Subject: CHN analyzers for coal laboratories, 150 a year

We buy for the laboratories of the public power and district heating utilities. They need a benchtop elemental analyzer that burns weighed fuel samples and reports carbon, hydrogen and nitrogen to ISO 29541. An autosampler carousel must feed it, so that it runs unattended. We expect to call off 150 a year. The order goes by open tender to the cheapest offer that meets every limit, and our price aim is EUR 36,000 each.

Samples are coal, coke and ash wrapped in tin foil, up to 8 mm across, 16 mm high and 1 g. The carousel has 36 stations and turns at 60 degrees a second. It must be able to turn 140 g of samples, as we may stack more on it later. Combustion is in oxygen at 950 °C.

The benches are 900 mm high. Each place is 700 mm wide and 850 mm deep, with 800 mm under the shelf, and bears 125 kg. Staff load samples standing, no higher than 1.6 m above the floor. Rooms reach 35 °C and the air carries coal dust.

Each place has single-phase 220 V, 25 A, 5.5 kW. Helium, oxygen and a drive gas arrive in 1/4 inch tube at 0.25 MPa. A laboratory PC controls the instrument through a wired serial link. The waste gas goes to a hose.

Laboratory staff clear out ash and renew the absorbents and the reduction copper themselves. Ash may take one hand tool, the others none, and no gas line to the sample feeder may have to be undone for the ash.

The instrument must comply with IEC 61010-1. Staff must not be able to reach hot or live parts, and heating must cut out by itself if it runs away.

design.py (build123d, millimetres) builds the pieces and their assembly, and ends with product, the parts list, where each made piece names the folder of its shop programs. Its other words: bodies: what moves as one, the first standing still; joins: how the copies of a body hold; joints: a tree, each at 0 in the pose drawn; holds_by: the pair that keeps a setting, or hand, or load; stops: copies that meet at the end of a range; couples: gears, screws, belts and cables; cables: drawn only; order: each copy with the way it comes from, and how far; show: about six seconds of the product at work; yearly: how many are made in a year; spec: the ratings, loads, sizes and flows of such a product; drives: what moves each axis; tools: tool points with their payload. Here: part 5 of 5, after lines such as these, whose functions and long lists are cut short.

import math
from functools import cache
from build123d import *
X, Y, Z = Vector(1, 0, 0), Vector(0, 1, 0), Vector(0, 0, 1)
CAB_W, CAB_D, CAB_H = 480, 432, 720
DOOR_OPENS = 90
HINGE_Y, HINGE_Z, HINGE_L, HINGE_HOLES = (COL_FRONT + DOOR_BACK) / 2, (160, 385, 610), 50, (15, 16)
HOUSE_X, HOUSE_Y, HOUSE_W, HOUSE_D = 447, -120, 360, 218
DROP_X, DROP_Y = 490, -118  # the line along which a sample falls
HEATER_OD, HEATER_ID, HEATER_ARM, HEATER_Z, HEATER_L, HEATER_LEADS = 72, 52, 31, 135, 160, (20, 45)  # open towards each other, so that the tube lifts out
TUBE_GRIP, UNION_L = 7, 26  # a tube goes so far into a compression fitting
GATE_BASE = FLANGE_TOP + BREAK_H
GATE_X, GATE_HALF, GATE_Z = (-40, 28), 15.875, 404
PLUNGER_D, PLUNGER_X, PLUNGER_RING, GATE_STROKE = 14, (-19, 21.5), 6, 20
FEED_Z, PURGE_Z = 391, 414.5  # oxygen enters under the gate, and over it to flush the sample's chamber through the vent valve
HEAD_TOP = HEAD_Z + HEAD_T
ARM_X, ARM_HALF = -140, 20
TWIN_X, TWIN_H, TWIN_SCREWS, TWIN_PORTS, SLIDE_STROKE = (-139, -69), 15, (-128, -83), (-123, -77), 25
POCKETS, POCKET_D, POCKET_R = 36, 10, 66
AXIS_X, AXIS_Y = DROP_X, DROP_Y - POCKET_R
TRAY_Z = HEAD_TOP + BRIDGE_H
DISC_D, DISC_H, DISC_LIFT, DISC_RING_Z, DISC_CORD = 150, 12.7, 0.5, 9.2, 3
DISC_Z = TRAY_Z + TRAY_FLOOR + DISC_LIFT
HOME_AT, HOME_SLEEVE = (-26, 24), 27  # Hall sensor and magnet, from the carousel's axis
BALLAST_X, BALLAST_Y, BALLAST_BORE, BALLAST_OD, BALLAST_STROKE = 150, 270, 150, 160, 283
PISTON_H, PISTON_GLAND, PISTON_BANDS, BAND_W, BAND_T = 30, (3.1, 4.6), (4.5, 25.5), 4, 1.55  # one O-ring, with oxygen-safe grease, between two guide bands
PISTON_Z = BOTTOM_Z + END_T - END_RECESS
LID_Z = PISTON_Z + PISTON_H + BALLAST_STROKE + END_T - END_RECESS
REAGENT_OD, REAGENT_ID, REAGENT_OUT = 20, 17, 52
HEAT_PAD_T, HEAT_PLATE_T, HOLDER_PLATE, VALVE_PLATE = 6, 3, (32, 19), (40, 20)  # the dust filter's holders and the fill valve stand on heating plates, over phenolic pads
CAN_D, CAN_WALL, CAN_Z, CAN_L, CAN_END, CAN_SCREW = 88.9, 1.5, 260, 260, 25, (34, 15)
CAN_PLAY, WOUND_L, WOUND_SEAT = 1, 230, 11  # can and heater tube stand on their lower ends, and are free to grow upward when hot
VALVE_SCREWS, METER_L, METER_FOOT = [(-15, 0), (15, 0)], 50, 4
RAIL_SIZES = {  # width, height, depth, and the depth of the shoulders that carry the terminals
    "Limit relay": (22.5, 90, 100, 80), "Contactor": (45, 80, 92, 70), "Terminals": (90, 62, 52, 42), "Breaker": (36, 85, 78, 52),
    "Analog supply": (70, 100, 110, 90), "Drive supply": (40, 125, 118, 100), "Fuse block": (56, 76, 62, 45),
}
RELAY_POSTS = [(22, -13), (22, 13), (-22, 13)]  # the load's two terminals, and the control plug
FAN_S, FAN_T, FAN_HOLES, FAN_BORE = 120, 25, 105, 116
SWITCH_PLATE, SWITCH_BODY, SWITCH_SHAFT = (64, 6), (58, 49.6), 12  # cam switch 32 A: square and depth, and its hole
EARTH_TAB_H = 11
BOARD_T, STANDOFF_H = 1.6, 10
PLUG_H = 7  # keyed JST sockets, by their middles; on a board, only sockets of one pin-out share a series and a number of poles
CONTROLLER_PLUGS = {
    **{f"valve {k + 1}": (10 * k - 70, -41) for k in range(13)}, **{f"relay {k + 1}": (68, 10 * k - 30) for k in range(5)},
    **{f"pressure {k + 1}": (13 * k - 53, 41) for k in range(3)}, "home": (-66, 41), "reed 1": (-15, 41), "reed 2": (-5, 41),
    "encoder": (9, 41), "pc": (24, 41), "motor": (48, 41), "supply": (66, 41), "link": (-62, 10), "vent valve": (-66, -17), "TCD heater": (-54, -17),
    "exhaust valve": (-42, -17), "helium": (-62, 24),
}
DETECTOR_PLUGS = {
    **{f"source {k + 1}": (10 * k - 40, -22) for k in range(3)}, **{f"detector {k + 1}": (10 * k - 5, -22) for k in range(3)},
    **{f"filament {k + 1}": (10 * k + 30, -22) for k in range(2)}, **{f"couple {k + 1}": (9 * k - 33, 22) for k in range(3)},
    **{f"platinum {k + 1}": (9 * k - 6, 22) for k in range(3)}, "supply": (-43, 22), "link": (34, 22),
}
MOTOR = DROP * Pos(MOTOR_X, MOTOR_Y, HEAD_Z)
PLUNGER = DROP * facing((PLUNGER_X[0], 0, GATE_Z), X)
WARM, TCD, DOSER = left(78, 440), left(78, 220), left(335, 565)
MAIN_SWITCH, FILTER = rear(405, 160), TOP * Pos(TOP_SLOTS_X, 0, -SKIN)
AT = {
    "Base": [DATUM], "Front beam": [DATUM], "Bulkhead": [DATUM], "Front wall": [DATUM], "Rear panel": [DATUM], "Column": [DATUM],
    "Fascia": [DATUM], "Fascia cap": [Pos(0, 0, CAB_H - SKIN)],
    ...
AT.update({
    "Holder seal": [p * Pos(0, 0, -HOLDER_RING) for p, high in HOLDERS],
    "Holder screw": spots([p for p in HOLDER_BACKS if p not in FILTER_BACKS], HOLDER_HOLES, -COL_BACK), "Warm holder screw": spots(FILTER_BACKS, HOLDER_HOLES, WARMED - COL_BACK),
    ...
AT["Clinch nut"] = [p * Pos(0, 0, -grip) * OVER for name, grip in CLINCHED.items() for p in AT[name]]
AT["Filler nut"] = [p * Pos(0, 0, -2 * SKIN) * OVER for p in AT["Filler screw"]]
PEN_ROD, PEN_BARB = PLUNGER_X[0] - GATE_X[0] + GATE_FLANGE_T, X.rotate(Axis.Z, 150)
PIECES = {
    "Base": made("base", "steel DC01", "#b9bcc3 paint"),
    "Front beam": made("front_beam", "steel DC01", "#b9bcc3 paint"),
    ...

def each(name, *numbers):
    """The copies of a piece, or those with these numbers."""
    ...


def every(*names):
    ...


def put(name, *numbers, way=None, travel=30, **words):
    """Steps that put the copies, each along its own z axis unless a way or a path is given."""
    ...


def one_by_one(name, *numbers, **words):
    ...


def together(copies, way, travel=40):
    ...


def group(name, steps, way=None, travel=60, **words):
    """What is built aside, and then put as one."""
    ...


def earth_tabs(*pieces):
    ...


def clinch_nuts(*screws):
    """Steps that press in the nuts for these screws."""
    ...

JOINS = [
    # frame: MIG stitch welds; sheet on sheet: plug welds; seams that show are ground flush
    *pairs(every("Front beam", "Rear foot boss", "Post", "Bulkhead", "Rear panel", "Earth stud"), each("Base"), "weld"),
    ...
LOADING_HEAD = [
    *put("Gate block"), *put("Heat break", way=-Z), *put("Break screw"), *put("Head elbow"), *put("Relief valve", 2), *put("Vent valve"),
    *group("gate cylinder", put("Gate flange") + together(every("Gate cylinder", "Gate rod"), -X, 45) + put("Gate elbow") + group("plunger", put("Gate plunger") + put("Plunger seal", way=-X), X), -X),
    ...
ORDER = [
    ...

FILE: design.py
    # ballast and oven
    *group("ballast", put("Ballast bottom") + put("Ballast sensor") + put("Elbow", 4, 5) + put("Ballast leg", way=-Z) + put("Ballast plinth", way=-Z) + put("Leg washer") + put("Leg screw") + put("Ballast gasket", 1)
           + group("cylinder", put("Ballast glass") + group("piston", put("Ballast piston") + put("Piston seal") + put("Guide band", in_place="wound") + put("Wire eye"), -Z), Z)
           + put("Ballast gasket", 2) + group("ballast lid", put("Ballast lid") + put("Wire encoder") + put("Relief valve", 1) + put("Elbow", 3), Z)
           + put("Tie rod", travel=370) + put("Cap nut"), path=[[0, 0, 12], [-260, 0, 0]]),
    *put("Plinth screw"),
    *group("oven cover", put("Oven cover") + put("Roof mat", way=X) + put("Cover mat", way=X), -X, 290), *put("Oven screw"),
    # combustion furnace
    *put("Cover switch"), *put("Switch screw"), *group("rear case", put("Furnace case", 1) + clinch_nuts(*each("Top plate screw", 1, 2)), -Y, 210), *put("Case screw", 1, 2),
    *put("Insulation block", way=-Y, travel=200), *put("Furnace heater", way=-Y, travel=140),
    *put("Ported block", way=-Y, travel=120), *group("front case", put("Furnace case", 2) + clinch_nuts(*each("Top plate screw", 3, 4)) + earth_tabs("Furnace case-2") + put("Probe boss"), -Y, 120), *put("Case screw", 3, 4),
    *put("Top plate", travel=60), *put("Top plate screw"), *put("Thermocouple", travel=110), *put("Thermostat"),
    # housing
    *put("Filler", way=-Y, travel=70), *put("Filler screw"), *put("Rim"), *put("Rim screw"),
    {"put": ["@front cover"], "path": [[0, 0, -10], [0, -90, 0]]}, *put("Cover screw"),
    *group("deck insert", put("Deck insert") + put("Bushing", 20), Z), *put("Insert screw"),
    # what the user changes goes in last, from above: the packed U-tube, then crucibles and lance through the deck; the loading head is built on the bench, and goes on as one
    *group("U-tube", put("Combustion tube") + put("Wool plug", 1, travel=240) + put("Reagent bed", travel=220) + put("Wool plug", 2, travel=110), Z, 330), *put("Furnace plug", travel=270),
    *group("head flange", put("Head flange") + put("Head dowel") + put("Tube seal", 1, way=-Z), Z),
    *group("outlet flange", put("Outlet flange") + put("Tube seal", 2, way=-Z) + put("Outlet elbow") + put("Cooling coil", way=-X) + put("Coil union"), path=[[0, 0, 16], [0, -8, 0], [0, 0, 50]]),
    *put("Flange screw", travel=55), *group("deck", put("Deck") + earth_tabs("Deck-1"), Z),
    *one_by_one("Crucible", travel=270), *group("lance", put("Lance holder") + put("Plug seal", way=-Z) + put("Lance", travel=180) + put("Lance seal"), Z, 200),
    *group("loading head", LOADING_HEAD, Z), *put("Head bolt", travel=95),
    *group("disc", put("Carousel disc") + put("Home magnet", way=-Z) + put("Dial") + put("Disc ring"), Z), *put("Carousel lid"),
    # door and covers
    *[step for k in (1, 2, 3) for step in together(each("Hinge fixed leaf", k) + each("Hinge moving leaf", k), -Y)], *put("Hinge screw", *range(1, 7)),
    *together(["@door"], -Y, 60), *put("Hinge screw", *range(7, 13)),
    *group("top cover", put("Top cover") + earth_tabs("Top cover-1") + put("Filter stud", way=-Z) + put("Air filter", way=-Z) + put("Filter frame", way=-Z) + put("Filter nut")
           + put("Latch retainer", 1, 2, 3, 4, way=-Z) + put("Latch screw", *range(1, 9)), Z),
    *group("right panel", put("Side panel", 1) + earth_tabs("Side panel-1") + put("Latch retainer", 5, 6, 7, way=-X) + put("Latch screw", *range(9, 15)), X),
    *group("left panel", put("Side panel", 2) + earth_tabs("Side panel-2") + put("Latch retainer", 8, 9, 10, way=X) + put("Latch screw", *range(15, 21)), -X),
    *put("Latch stud"), *put("Panel screw"),
]

# ---------------------------------------------------------------- cables and tubes
def on_top(z, *points):
    return [((x, y, z), Z) for x, y in points or [(0, 0)]]


def shoulders(name, upper, lower):
    """The terminals of a rail unit, so many on its upper and on its lower shoulder."""
    wide, high, deep, z = RAIL_SIZES[name]
    return on_top(z, *[(wide * ((k + 0.5) / count - 0.5), side * (high / 2 - 10)) for count, side in ((upper, 1), (lower, -1)) for k in range(count)])


LINE_PORTS = [((0, -17, 12), -Y), ((0, 17, 12), Y)]
PORTS = {  # where a tube or lead leaves a piece, and which way
    **dict.fromkeys(["Holder fitting", "Cell fitting", "TCD fitting", "Manifold fitting", "Low flow orifice", "Purge orifice"], on_top(12)), "High flow orifice": on_top(12) + [((0, 11, 7.5), Y)],
    **dict.fromkeys(["Elbow", "Gate elbow", "Head elbow"], [((11, 0, 8), X)]), "Coil union": on_top(UNION_L),
    **dict.fromkeys(["Oxygen valve", "Manifold valve", "Ballast valve", "Pressure sensor", "Ballast sensor"], on_top(30)),
    **dict.fromkeys(["Infrared source", "Infrared detector"], on_top(25)),
    **dict.fromkeys(["Plate heater", "TCD heater"], on_top(14)), "Block sensor": on_top(12),
    "Thermocouple": [((0, s * 3, 10), Y * s) for s in (1, -1)], "Reduction thermocouple": on_top(6.5, (0, -42), (0, -48)),
    "Holder heater": [((0, HOLDER_PLATE[1] / 2, HEAT_PLATE_T / 2), Y)], "Valve heater": [((VALVE_PLATE[0] / 2, 0, HEAT_PLATE_T / 2), X)],
    "Helium meter": [((0, s * METER_L / 2, 12), Y * s) for s in (-1, 1)] + on_top(36),
    "Thermostat": [((0, 8, 8), Y)], "Vent valve": [((0, -5, 14), -Y)], "Filter heater": [((0, REAGENT_OD / 2 + 3, 10), Y)],
    "Inlet regulator": [((0, 0, -20), -Z)], "Line valve": LINE_PORTS + on_top(44), "Ballast regulator": LINE_PORTS, "Flow controller": LINE_PORTS,
    "Earth tab": on_top(EARTH_TAB_H), "Main switch": [((sx * SWITCH_BODY[0] / 2, sy * 14.5, -30), X * sx) for sx in (-1, 1) for sy in (-1, 1)],
    "Dosing valve": [(Vector(25, 0, 88).rotate(Axis.Z, a), X.rotate(Axis.Z, a)) for a in (300, 240, 120, 60)] + [((0, -27, 30), -Y)],
    "Gate cylinder": [(PEN_BARB * 11 + Z * 5, PEN_BARB), ((-5.5, 0, 22), -X)], "Slide cylinder": [((-100, ARM_HALF - 0.5, 11), Y)],
    "Stepper motor": [((-27, 0, -15), -X)], "Home sensor": [((0, 0, -HOME_SLEEVE), -Z)], "Wire encoder": [((0, 20, 25), Y)], "Filament": on_top(14),
    "Furnace heater": [((HEATER_OD / 2 + 44, 0, z), X) for z in HEATER_LEADS], "Heater socket": on_top(18, (0, -4.5), (0, 4.5)) + [((x, 0, -1.6), -Z) for x in (-4, 4)],
    "Oven heater": on_top(75, (-15, 0), (15, 0)), "Cover switch": [((3, 46, 11), Y)], "Fan": [((FAN_S / 2, 40, 15), X)],
    "PC socket": [((0, 0, -12), -Z)], "Earth tag": [((0, 18, 2.5), Y)], "Solid state relay": on_top(23, *RELAY_POSTS),
    "Mains filter": [((44, 0, 28), X), ((44, 20, 18), X), ((-44, -15, 28), -X), ((-44, 0, 28), -X), ((-44, 15, 28), -X)],
    "Breaker": shoulders("Breaker", 3, 2), "Contactor": shoulders("Contactor", 3, 2), "Terminals": shoulders("Terminals", 10, 10),
    "Limit relay": shoulders("Limit relay", 3, 4), "Analog supply": shoulders("Analog supply", 2, 1), "Drive supply": shoulders("Drive supply", 1, 1), "Fuse block": shoulders("Fuse block", 9, 1),
    "Vent port": [((x, 0, -12), -Z) for x in (-4, 4)], "Reduction heater": [((x, -15.5, CAN_L / 2 - CAN_END + WOUND_SEAT), -Y) for x in (-4, 4)],
}
PLUGS = {"Controller board": CONTROLLER_PLUGS, "Detector board": DETECTOR_PLUGS}
GAS, AIR = (4, "white plastic"), (4, "blue plastic")  # PTFE tube
WET = (5, "red silicone")  # the same tube in a self-regulating heating sleeve, 70 C, 20 W/m; it is fed with 24 V from the filter's heater
LIVE, NEUTRAL, EARTH, MAINS = (4, "brown plastic"), (4, "blue plastic"), (4, "green plastic"), (5, "black rubber")
SENSOR, MULTICORE = (2.5, "grey plastic"), (4, "grey plastic")  # screened
LEAD, COUPLE = (2.5, "red plastic", "black plastic"), (2.5, "green glass fibre", "white glass fibre")  # pairs, by the room that they take
BRANCH, FEED = (4.5, "red plastic", "black plastic"), (6.1, "red plastic", "black plastic")  # pairs of 0.75 and 1.5 mm2; a plain lead has 0.22
HOT_LEAD = (2.5, "red glass fibre", "black glass fibre")  # a pair that ends on the furnace's top plate
BOND = (3.5, "green plastic")  # 2.5 mm2
HOT, BEADED = (4, "white glass fibre"), (3, "white ceramic")  # nickel wire


def port(text):
    """The place and direction of "Piece-copy:port"; a board's ports have names."""
    copy, _, which = text.partition(":")
    name, _, number = copy.partition("-")
    point, way = ((*PLUGS[name][which], BOARD_T + PLUG_H), Z) if name in PLUGS else PORTS[name][int(which or 1) - 1]
    plane = Plane(AT[name][int(number or 1) - 1])
    return plane.from_local_coords(Vector(point)), plane.from_local_coords(way) - plane.origin


def bend_radius(d):
    return 3 * d + 1.5


def laid(kind, corners):
    """A cable along straight runs, with a bend at each corner."""
    ways = [(b - a).normalized() for a, b in zip(corners, corners[1:])]
    through = [(corners[0], ways[0])]
    for corner, before, after in zip(corners[1:], ways, ways[1:]):
        back = bend_radius(kind[0]) * math.tan(math.radians(before.get_angle(after)) / 2)
        through += [(corner - before * back, before), (corner + after * back, after)]
    through.append((corners[-1], ways[-1]))
    return {"d": kind[0], "finish": kind[1], "through": [["frame", [round(v, 2) for v in p], [round(v, 3) + 0 for v in way]] for p, way in through]}


def cable(kind, start, end, moves):
    """moves: "x310" runs along x to 310, a bare "x" to the x of the end, and "x310,z" slants. A slanted port is first left straight."""
    head, tail = ([p] if max(map(abs, way)) > 0.99 else [p, p + way * (bend_radius(kind[0]) + 2)] for p, way in (port(start), port(end)))
    for move in moves.split():
        point = list(head[-1])
        for word in move.split(","):
            axis = "xyz".index(word[0])
            point[axis] = float(word[1:] or list(tail[-1])[axis])
        head.append(Vector(*point))
    return laid(kind, head + tail[-2::-1])


def pair(kind, start, end, moves):
    """Two wires side by side."""
    middle = cable(kind, start, end, moves)["through"]
    d = round(kind[0] / 2 - 0.05, 1)
    return [{"d": d, "finish": finish, "through": [[body, [round(v + side * 0.36 * d, 2) for v in p], way] for body, p, way in middle]} for finish, side in zip(kind[1:], (-1, 1))]


GLAND = AT["Cord gland"][0].position
# Supply rails
#   220 V, 25 A    cord 3 x 4 mm2 > filter > main switch > 32 A breaker with 30 mA trip > contactor > fused terminals > five relays > heaters, 1.9 kW
#                  earth to filter, base and terminals, from the frame to each cover and each heater's case, and to the 0 V of both boards
#   24 V, 10 A     drive supply > 1.5 mm2 > fuse block, a fuse for each branch: controller 3.15 A (stepper 1 A, valves and relays 0.9 A, TCD heater 0.6 A),
#                  heated lines and filter 4 A (2.7 A, on 0.75 mm2), three heating plates 1 A each (0.4 A), limit relay with the contactor's coil 0.5 A,
#                  three fans 0.5 A each (0.17 A)
#   5 V, 1 A       converter on the controller > processor, Hall sensor, encoder, pressure sensors, helium meter
#   5 V, 3 A       analog supply > detector board: infrared sources 0.42 A on a fuse of their own, and a 3.3 V regulator for the filaments, 0.13 A
# Drivers and inputs
#   stepper                        A4988 on the controller, plug "motor"; Hall sensor at "home"
#   slide and gate cylinders       manifold valves 1, 2 and 3, 4; reed switches at "reed 1" and "reed 2"
#   dosing valve, ballast piston   manifold valve 5 and the ballast valve; draw-wire at "encoder"
#   15 valves, 5 heater relays     one low-side switch each on the controller, "valve 1" to "valve 13", "vent valve", "exhaust valve" and "relay 1" to "relay 5"
#   warm plate, held at 60 C       relay 4; the Pt100 in the plate at "platinum 2"
#   TCD block, held at 50 C        low-side switch at "TCD heater"; the Pt100 in the block at "platinum 3"
#   helium flow and pressure       meter behind the TCD, at "helium": under 180 ml/min the bridge goes off, the carrier is shut in and no sample is dropped;
#                                  the leak check fills the carrier's side to 50 kPa against the shut exhaust valve, and watches the pressure
#   detectors and temperatures     three converters on the detector board, read over "link"
#   stop circuit                   limit relay, top plate's thermostat and cover switch in series with the contactor's coil; the product has no stop button
# Air comes in through the top filter and the lower rear fan; it leaves by the upper rear fan, and round the furnace through the housing's slots
# Every tube and lead of the loading head hangs in a loop beside the furnace, which gives 250 of slack to lift the head and lay it down
# The deck's earth lead hangs in a loop too, with 370 of slack, and stays on while the deck is out
CABLES = [
    laid((12, "black rubber"), [port("Mains filter")[0], GLAND + Y * 75, GLAND + Y * 75 - X * 120, GLAND + Y * 75 - X * 120 - Z * (GLAND.Z - 6), GLAND + Y * 75 - X * 260 - Z * (GLAND.Z - 6)]),
    {"d": 0.8, "finish": "stainless steel", "through": [["frame", [BALLAST_X, BALLAST_Y, LID_Z - 10], [0, 0, -1]], ["piston", [BALLAST_X, BALLAST_Y, PISTON_Z + PISTON_H - 1], [0, 0, -1]]]},
    *[cable(BEADED, f"Heater socket:{k + 2}", f"Reduction heater:{k}", "y") for k in (1, 2)],
    # earth leads
    *[cable(BOND, f"Earth tab-{2 * k + 1}", f"Earth tab-{2 * k + 2}", moves) for k, moves in enumerate(["x z", "x z", "z y", "y-200 z140 y z", "x z", "z150 y z x", "z y"])],
    {"d": BOND[0], "finish": BOND[1], "through": [["frame", list(port("Earth tab-16")[0]), [1, 0, 0]], ["frame", [45, -100, 668], [0, -0.75, 0.66]], ["door", list(port("Earth tab-15")[0]), [-1, 0, 0]]]},
    cable(BOND, "Earth tag-2", "Earth tab-17", "y x241 z x"),
    cable(BOND, "Analog supply:2", "Terminals:7", "x405 z200 y z x"),
    # oxygen: the low flow joins the high flow; and the purge
    cable(GAS, "Inlet regulator-3", "Manifold fitting-7", "y399 x375 z440 x y305 z y"),
    cable(GAS, "Low flow orifice", "High flow orifice:2", "z319 x345 y z x"),
    cable(GAS, "High flow orifice:1", "Head elbow-1", "z326 x335 y35 x324,z356 y-22 z240 y z x"),
    cable(GAS, "Purge orifice", "Head elbow-2", "z326 x329.5 y30 x316,z356 y-22 z240 y-59 z376 x419 z y x"),
    # combustion gas: dust filter, monitor cell, ballast, dosing loop, vent
    cable(WET, "Coil union", "Holder fitting-7", "x285 z345 y-90 x234 z570 x,y z"),
    cable(WET, "Holder fitting-3", "Cell fitting-1", "z125 x155 y21 z y x"),
    cable(WET, "Cell fitting-2", "Line valve-1:1", "x190 z121 x227 y161.5 x,z y"),
    cable(GAS, "Line valve-1:2", "Elbow-4", "y227 z145 y160 x185 z y x"),
    cable(GAS, "Elbow-5", "Line valve-2:1", "x185 y370 z145 x235 y235 x z y"),
    cable(GAS, "Line valve-2:2", "Dosing valve:1", "y z470 x z"),
    cable(GAS, "Dosing valve:2", "Line valve-3:1", "y380 z y314 x y"),
    cable(GAS, "Line valve-3:2", "Vent port:1", "y376 z110 x260,z130 z604 y284 x y380 z y"),
    # helium: flow controller, scrubber, reference cell, dosing loop, H2O and CO2 cells, copper, trap, measuring cell, flow meter, exhaust valve, vent
    cable(GAS, "Inlet regulator-1", "Line valve-4:1", "y399 x350 z690 x z y"),
    cable(GAS, "Line valve-4:2", "Flow controller:1", "y"),
    cable(GAS, "Flow controller:2", "Holder fitting-6", "y25 x335 z555 x190 z585 y-20 x220 z550 x y z"),
    cable(GAS, "Holder fitting-2", "TCD fitting-3", "z135 x145 y z x"),
    cable(GAS, "TCD fitting-4", "Dosing valve:4", "x212 z165 x220,y124 z111 y165 x z y"),
    cable(GAS, "Dosing valve:3", "Cell fitting-4", "z625 y170 x230 z591 y140 x200 z y x"),
    cable(GAS, "Cell fitting-3", "Cell fitting-5", "x208 y x"),
    cable(GAS, "Cell fitting-6", "Holder fitting-4", "x95 z135 y x z"),
    cable(GAS, "Holder fitting-8", "Holder fitting-5", "z645 x z"),
    cable(GAS, "Holder fitting-1", "TCD fitting-2", "z135 x105 y z x"),
    cable(GAS, "TCD fitting-1", "Helium meter:1", "x196 y29 z95 x385 z y285 x y"),
    cable(GAS, "Helium meter:2", "Line valve-5:1", "y"),
    cable(GAS, "Line valve-5:2", "Vent port:2", "y413 z535 y385 x z y"),
    # drive air
    cable(AIR, "Inlet regulator-2", "Manifold fitting-9", "y398 z x y"),
    cable(AIR, "Manifold fitting-10", "Manifold fitting-8", "y"),
    cable(AIR, "Manifold fitting-1", "Elbow-1", "z392 y25 x316,z364 y-27 z245 y-55 z371 x408 z411 x y z"),
    cable(AIR, "Manifold fitting-2", "Elbow-2", "z395 x330 y25 x324,z364 y-27 z245 y-61 z366 x z411 y z"),
    cable(AIR, "Manifold fitting-3", "Gate elbow", "z400 x356 y25 z364 y-22 x310,z374 z240 y-50 z372 x411.5 z x y"),
    cable(AIR, "Manifold fitting-4", "Gate cylinder:1", "z410 x360 y30 z356 y-22 x305,z374 z240 y-51 z367 x416.5 z x,y-80 y"),
    cable(AIR, "Manifold fitting-5", "Dosing valve:5", "z405 y285 z515 x y z"),
    cable(AIR, "Manifold fitting-6", "Ballast regulator:2", "z x340 y299 x y"),
    cable(AIR, "Ballast regulator:1", "Elbow-3", "y410 z520 y285 x265 y315 z y x"),
    # mains
    cable(EARTH, "Mains filter:2", "Earth tag", "y413 z110 x435 z x y"),
    cable(EARTH, "Mains filter:5", "Terminals:20", "y231 z140 x380 z y x"),
    cable(LIVE, "Mains filter:3", "Main switch:1", "y231 x467 y z x"),
    cable(NEUTRAL, "Mains filter:4", "Main switch:2", "y225 x458 z y x"),
    cable(LIVE, "Main switch:3", "Breaker:5", "x361 z y x"),
    cable(NEUTRAL, "Main switch:4", "Breaker:4", "x355 z70 y z x"),
    cable(LIVE, "Breaker:3", "Contactor:2", "x369 z195 y z x"),
    cable(NEUTRAL, "Breaker:2", "Contactor:3", "x369 z190 y z x"),
    cable(MAINS, "Breaker:1", "Terminals:10", "x354 y295 z115 y z x"),
    cable(LIVE, "Contactor:4", "Terminals:12", "x375 z70 x345 y z x"),
    cable(NEUTRAL, "Contactor:5", "Terminals:11", "x370 z70 y280 z y x"),
    cable(MAINS, "Terminals:8", "Analog supply:3", "x393 y z x"),
    cable(MAINS, "Terminals:9", "Drive supply:2", "x402 y355 z y x"),
    # heaters
    cable(LIVE, "Terminals:13", "Solid state relay-1:1", "x355 z65 y z x"),
    cable(LIVE, "Terminals:14", "Solid state relay-2:1", "x350 z80 y165 z y x"),
    cable(LIVE, "Terminals:1", "Solid state relay-3:1", "x380 z y x"),
    cable(LIVE, "Terminals:2", "Solid state relay-4:1", "x355 z200 y z x"),
    cable(LIVE, "Terminals:3", "Solid state relay-5:1", "x360 z200 y z x"),
    cable(HOT, "Solid state relay-1:2", "Furnace heater-1:2", "x355 y5 z95 y-25 z x584 y x"),
    cable(HOT, "Furnace heater-1:1", "Terminals:15", "x585 y-25 x365 z105 y5 z65 y z x"),
    cable(HOT, "Solid state relay-2:2", "Furnace heater-2:2", "x360 z100 y-10 z x321 y x"),
    cable(HOT, "Furnace heater-2:1", "Terminals:16", "x320 z105 y5 z65 x350 y z x"),
    cable(HOT, "Solid state relay-3:2", "Heater socket:1", "x350 y50 z310 y20 z340 x115 z y-134 x y"),
    cable(HOT, "Heater socket:2", "Terminals:17", "y-134 x115 y25 z349 x305 z160 x344 z65 y z x"),
    cable(LIVE, "Solid state relay-4:2", "Terminals:5", "x350 y175 z195 y z x"),
    cable(MAINS, "Terminals:18", "Plate heater", "x345 z70 x310 y135 z345 y30 x z310 y z"),
    cable(LIVE, "Solid state relay-5:2", "Terminals:6", "x370 y175 z180 x341 y z x"),
    cable(MAINS, "Terminals:19", "Oven heater:1", "x365 y262 z185 x305 z440 y280,z520 x188 y z x"),
    # 24 V, 5 V and the stop circuit
    *pair(FEED, "Drive supply:1", "Fuse block:10", "x425 y z x"),
    cable(MULTICORE, "Fuse block:1", "Controller board:supply", "x410 y z345 x345 z x"),
    *pair(BRANCH, "Fuse block:2", "Filter heater", "x400 z345 y140 x370 y35 z100 x155 z135 y-20 x236 z x,y-33 y"),
    *pair(LEAD, "Fuse block:3", "Holder heater-1", "x395 z350 y145 x365 y32 z105 x145 z125 y x z"),
    *pair(LEAD, "Fuse block:4", "Holder heater-2", "x395 z555 y19 x215 z595 x190 y x z"),
    *pair(LEAD, "Fuse block:5", "Valve heater", "x390 z525 y280 x254 z500 y z127 x z"),
    *pair(LEAD, "Fuse block:6", "Limit relay:6", "x415 z200 y215 z x380 y x"),
    *pair(LEAD, "Fuse block:7", "Fan-1", "x400 z335 y x442 z x"),
    *pair(LEAD, "Fuse block:8", "Fan-2", "x395 z330 y390 x450 y z x"),
    *pair(LEAD, "Fuse block:9", "Fan-3", "x395 z340 y x455 z x"),
    cable(MULTICORE, "Analog supply:1", "Detector board:supply", "x395 z340 y25 x219 z545 y z x"),
    *pair(LEAD, "Limit relay:4", "Cover switch", "x375 y5 x405 y-15 z x y"),
    *pair(LEAD, "Limit relay:5", "Contactor:1", "x385 y z x"),
    *pair(HOT_LEAD, "Limit relay:7", "Thermostat", "x440 y40 z y-22 x y"),
    *pair(COUPLE, "Thermocouple-1:2", "Limit relay:1", "z100 x572 y-20 x440 y5 x378 z y x"),
    *pair(COUPLE, "Thermocouple-2:2", "Limit relay:2", "z105 x568 y-15 x445 y8 x374 z y x"),
    *pair(COUPLE, "Reduction thermocouple:2", "Limit relay:3", "z568 x108 y15 x260 z350 y20,x270 x290 y135 z210 y x374 z x"),
    # controller
    *pair(LEAD, "Controller board:valve 1", "Oxygen valve-1", "x320 z540 x360 y z x"),
    *pair(LEAD, "Controller board:valve 2", "Oxygen valve-2", "x360 y z x"),
    *pair(LEAD, "Controller board:valve 3", "Oxygen valve-3", "x335 z400 y x355 z x"),
    *pair(LEAD, "Controller board:valve 4", "Manifold valve-1", "x350 y z x"),
    *pair(LEAD, "Controller board:valve 5", "Manifold valve-2", "x325 y x350 z x"),
    *pair(LEAD, "Controller board:valve 6", "Manifold valve-3", "x315 z515 y x350 z x"),
    *pair(LEAD, "Controller board:valve 7", "Manifold valve-4", "x320 z515 y220 x351 z y x"),
    *pair(LEAD, "Controller board:valve 8", "Manifold valve-5", "x313 z540 x355 y200 z y x"),
    *pair(LEAD, "Controller board:valve 9", "Ballast valve", "x315 z520 y265 z480 y x350 z x"),
    *pair(LEAD, "Controller board:valve 10", "Line valve-1:3", "x313 z525 y275 x259 z500 y x218 z x"),
    *pair(LEAD, "Controller board:valve 11", "Line valve-2:3", "x320 z525 y285 x259 z500 y310 z120 x226 y z x"),
    *pair(LEAD, "Controller board:valve 12", "Line valve-3:3", "x313 z540 x290 z515 y280 x220 y z x"),
    *pair(LEAD, "Controller board:valve 13", "Line valve-4:3", "x320 y190 z x339 y x"),
    *pair(LEAD, "Controller board:exhaust valve", "Line valve-5:3", "x330 y330 x348 y z x"),
    *pair(LEAD, "Controller board:vent valve", "Vent valve", "x335 y20 z460 x360 z367 y-22 x298,z378 z236 y-70 z384 x y z"),
    *pair(LEAD, "Controller board:TCD heater", "TCD heater", "x320 z565 y25 x215 z177.5 y x z"),
    *pair(LEAD, "Controller board:relay 1", "Solid state relay-1:3", "x320 y165 x345 z150 y z x"),
    *pair(LEAD, "Controller board:relay 2", "Solid state relay-2:3", "x315 y120 x355 y z x"),

    *pair(LEAD, "Controller board:relay 3", "Solid state relay-3:3", "x313 y120 x350 y z x"),
    *pair(LEAD, "Controller board:relay 4", "Solid state relay-4:3", "x325 z565 y x345 z x"),
    *pair(LEAD, "Controller board:relay 5", "Solid state relay-5:3", "x342 z335 y z x"),
    cable(SENSOR, "Controller board:pressure 1", "Pressure sensor-1", "x313 z540 x z y"),
    cable(SENSOR, "Controller board:pressure 2", "Pressure sensor-2", "x313 z620 y115 z540 x z y"),
    cable(SENSOR, "Controller board:pressure 3", "Ballast sensor", "x320 z595 x300 y275 x259 y305 z78 x y z"),
    cable(MULTICORE, "Controller board:helium", "Helium meter:3", "x340 z595 y z x"),
    cable(MULTICORE, "Controller board:motor", "Stepper motor", "x330 y20 z500 x364 z364 y-22 x301,z374 z240 y-185 z378 x465 y z x"),
    cable(SENSOR, "Controller board:home", "Home sensor", "x315 y15 z490 x365 z358 y-22 x296,z374 z240 y-190 z382 x y z"),
    *pair(LEAD, "Controller board:reed 1", "Slide cylinder", "x325 y10 z480 x354 z358 y-22 x293,z374 z240 y-55 z379 x414 z418 x,y-85 z y"),
    *pair(LEAD, "Controller board:reed 2", "Gate cylinder:2", "x320 z565 y10 z470 x360 z361 y-22 x290,z374 z240 y-54 z381 x z y"),
    cable(MULTICORE, "Controller board:encoder", "Wire encoder", "x320 z520 y275 x255 z y304 x y"),
    cable(MULTICORE, "Controller board:pc", "PC socket", "x325 z x y"),
    cable(MULTICORE, "Controller board:link", "Detector board:link", "x325 z560 y25 x241 y70 z615 y z x"),
    # detector board
    *pair(LEAD, "Detector board:source 1", "Infrared source-1", "x y140 z330 y z"),
    *pair(LEAD, "Detector board:source 2", "Infrared source-2", "x215 z330 x y z"),
    *pair(LEAD, "Detector board:source 3", "Infrared source-3", "x215 z330 y x z"),
    cable(SENSOR, "Detector board:detector 1", "Infrared detector-1", "x z551 y z"),
    cable(SENSOR, "Detector board:detector 2", "Infrared detector-2", "x z586 y45 z550 y z"),
    cable(SENSOR, "Detector board:detector 3", "Infrared detector-3", "x z630 y20 z605 y z"),
    *pair(LEAD, "Detector board:filament 1", "Filament-1", "x220 y z264 x z"),
    *pair(LEAD, "Detector board:filament 2", "Filament-2", "x220 z590 y z264 x z"),
    *pair(COUPLE, "Detector board:couple 1", "Thermocouple-1:1", "x235 y25 x265 z565 x290 y5 z390 x405 z360 y-22 z325 x572 y x z"),
    *pair(COUPLE, "Detector board:couple 2", "Thermocouple-2:1", "x245 z615 x265 y30 z565 x295 y12 z386 x400 z365 y-26 z320 x568 y x z"),
    *pair(COUPLE, "Detector board:couple 3", "Reduction thermocouple:1", "x252 z675 y12 z562 x102 y x z"),
    *pair(LEAD, "Detector board:platinum 1", "Oven heater:2", "x240 z586 y140 x220 y160 x185 z y x"),
    *pair(LEAD, "Detector board:platinum 2", "Block sensor-1", "x215 z322 y x z"),
    *pair(LEAD, "Detector board:platinum 3", "Block sensor-2", "x210 y20 z179 y x z"),
]

product = {
    "name": "CHN combustion analyzer with autosampler carousel",
    "yearly": 150,
    "pieces": PIECES,
    "bodies": {
        "frame": each("Base"),
        "carousel": every("Carousel disc", "Carousel lid", "Disc ring", "Dial", "Home magnet", "Hub shaft", "Drive dowel", "Bearing inner ring", "Bearing spacer", "Large pulley", "Large set screw"),
        "motor rotor": every("Motor shaft", "Small pulley", "Small set screw"),
        "slide": every("Slide", "Slide rods", "Guide strip", "Yoke screw"),
        "gate": every("Gate plunger", "Plunger seal", "Gate rod"),
        "piston": every("Ballast piston", "Piston seal", "Guide band", "Wire eye"),
        "dosing rotor": every("Dosing rotor"),
        "door": every("Door skin", "Door cap", "Finger cup", "Hinge moving leaf") + each("Lug", 12) + each("Hinge screw", *range(7, 13)) + each("Earth tab", 15),
        "switch knob": each("Main switch knob"),
    },
    "joins": JOINS,
    "joints": [
        {"name": "carousel", "type": "hinge", "on": "frame", "moves": "carousel", "at": [AXIS_X, AXIS_Y, DISC_Z], "axis": [0, 0, 1]},
        {"name": "motor", "type": "hinge", "on": "frame", "moves": "motor rotor", "at": list(MOTOR.position), "axis": [0, 0, 1]},
        {"name": "sealing slide", "type": "slide", "on": "frame", "moves": "slide", "at": [DROP_X, DROP_Y, HEAD_TOP + TWIN_H / 2], "axis": [1, 0, 0], "range": [0, SLIDE_STROKE]},
        {"name": "drop gate", "type": "slide", "on": "frame", "moves": "gate", "at": list(PLUNGER.position), "axis": [-1, 0, 0], "range": [0, GATE_STROKE]},
        {"name": "ballast piston", "type": "slide", "on": "frame", "moves": "piston", "at": [BALLAST_X, BALLAST_Y, PISTON_Z], "axis": [0, 0, 1], "range": [0, BALLAST_STROKE]},
        {"name": "dosing valve", "type": "hinge", "on": "frame", "moves": "dosing rotor", "at": list((DOSER * Pos(0, 0, 65)).position), "axis": [-1, 0, 0], "range": [0, 60]},
        {"name": "door", "type": "hinge", "on": "frame", "moves": "door", "at": [0, HINGE_Y, HINGE_Z[0]], "axis": [0, 0, -1], "range": [0, DOOR_OPENS], "holds_by": "hand"},  # the magnet keeps it shut
        {"name": "main switch", "type": "hinge", "on": "frame", "moves": "switch knob", "at": list(MAIN_SWITCH.position), "axis": [0, -1, 0], "range": [0, 60], "holds_by": ["Main switch knob-1", "Main switch-1"]},
    ],
    "stops": [
        *[{"joint": "sealing slide", "at": end, "between": ["Slide rods-1", "Slide cylinder-1"]} for end in (0, SLIDE_STROKE)],
        *[{"joint": "drop gate", "at": end, "between": ["Gate rod-1", "Gate cylinder-1"]} for end in (0, GATE_STROKE)],
        {"joint": "ballast piston", "at": 0, "between": ["Ballast piston-1", "Ballast bottom-1"]},
        {"joint": "ballast piston", "at": BALLAST_STROKE, "between": ["Ballast piston-1", "Ballast lid-1"]},
        {"joint": "door", "at": 0, "between": ["Lug-12", "Door magnet-1"]},
        {"joint": "door", "at": DOOR_OPENS, "between": ["Door skin-1", "Hinge fixed leaf-1"]},
    ],
    "couples": [{"follows": "motor", "drive": "carousel", "between": ["Small pulley-1", "Large pulley-1"], "belt": "Belt-1"}],
    "drives": [
        {"joint": "carousel", "by": ["Stepper motor-1", "Motor shaft-1"], "rated": 0.3, "peak": 0.4, "speed": 60},  # 0.14 N m through 3:1
        {"joint": "sealing slide", "by": ["Slide cylinder-1", "Slide rods-1"], "rated": 25, "peak": 39, "speed": 50},  # two 10 mm bores at 0.25 MPa, pulling and pushing; seat and strips, both PTFE, carry 22 to 28 N and drag 8 N at a friction of 0.15
        {"joint": "drop gate", "by": ["Gate cylinder-1", "Gate rod-1"], "rated": 16, "peak": 19, "speed": 60},  # one 10 mm bore; seat, bore and ring drag 10 N, and gas at 50 kPa brings the shutting force to 16 N
        # no unit drives the piston, but gas: the burnt sample lifts it at 4.5 mm/s (4.8 l/min), and drive air pushes it down at 6
        {"joint": "ballast piston", "by": ["Ballast glass-1", "Ballast piston-1"], "rated": 210, "peak": 530, "speed": 6},  # 150 mm bore at 12 and 30 kPa; ring and weight resist with 125 N at a friction of 0.3
        {"joint": "dosing valve", "by": ["Dosing valve-1", "Dosing rotor-1"], "rated": 1, "peak": 1, "speed": 150},
    ],
    "tools": [{"on": "Carousel disc-1", "at": [DROP_X, DROP_Y, DISC_Z + DISC_H], "payload_kg": 0.14}],
    "cables": CABLES,
    "order": ORDER,
    "show": [
        {"move": {"carousel": 180}, "seconds": 1.3},
        {"move": {"sealing slide": SLIDE_STROKE}, "seconds": 0.5},
        {"move": {"drop gate": GATE_STROKE}, "seconds": 0.4},
        {"move": {"drop gate": 0, "ballast piston": BALLAST_STROKE}, "seconds": 1},
        {"move": {"ballast piston": 0}, "seconds": 0.6},
        {"move": {"dosing valve": 60, "sealing slide": 0}, "seconds": 0.5},
        {"move": {"dosing valve": 0, "carousel": 190}, "seconds": 0.5},
        {"move": {"door": 90}, "seconds": 1.1},
        {"move": {"door": 0}, "seconds": 1},
    ],
    "spec": {
        "size": [HOUSE_X + HOUSE_W / 2, 750, CAB_H],
        "grams": 110000, "volts": 220, "watts": 5500,
        "hot": {"Furnace heater-1": 950, "Furnace heater-2": 850, "Reduction heater-1": 750, "Plate heater-1": 60, "Oven heater-1": 60, "TCD heater-1": 50, "Filter heater-1": 70,
                "Holder heater-1": 70, "Holder heater-2": 70, "Valve heater-1": 70},
        "loads": [{"in": "Ballast glass-1", "bar": 0.5}],
        "flows": [
            {"of": "oxygen", "bar": 0.5, "in": [DROP_X - 8, DROP_Y + GATE_HALF + 8, FEED_Z], "out": [DROP_X, DROP_Y, HEATER_Z + HEATER_L / 2], "bore": 2},
            {"of": "oxygen", "bar": 0.5, "in": [DROP_X, DROP_Y, GATE_BASE], "out": [DROP_X, DROP_Y, TRAY_Z], "bore": POCKET_D,
             "open": {"drop gate": GATE_STROKE}, "shut": {"drop gate": GATE_STROKE, "sealing slide": SLIDE_STROKE}},
            {"of": "oxygen", "bar": 0.5, "in": [DROP_X, DROP_Y, GATE_BASE], "out": [DROP_X, DROP_Y, TRAY_Z], "bore": POCKET_D,
             "open": {"drop gate": GATE_STROKE}, "shut": {"drop gate": 0, "sealing slide": 0}},
        ],
    },
}
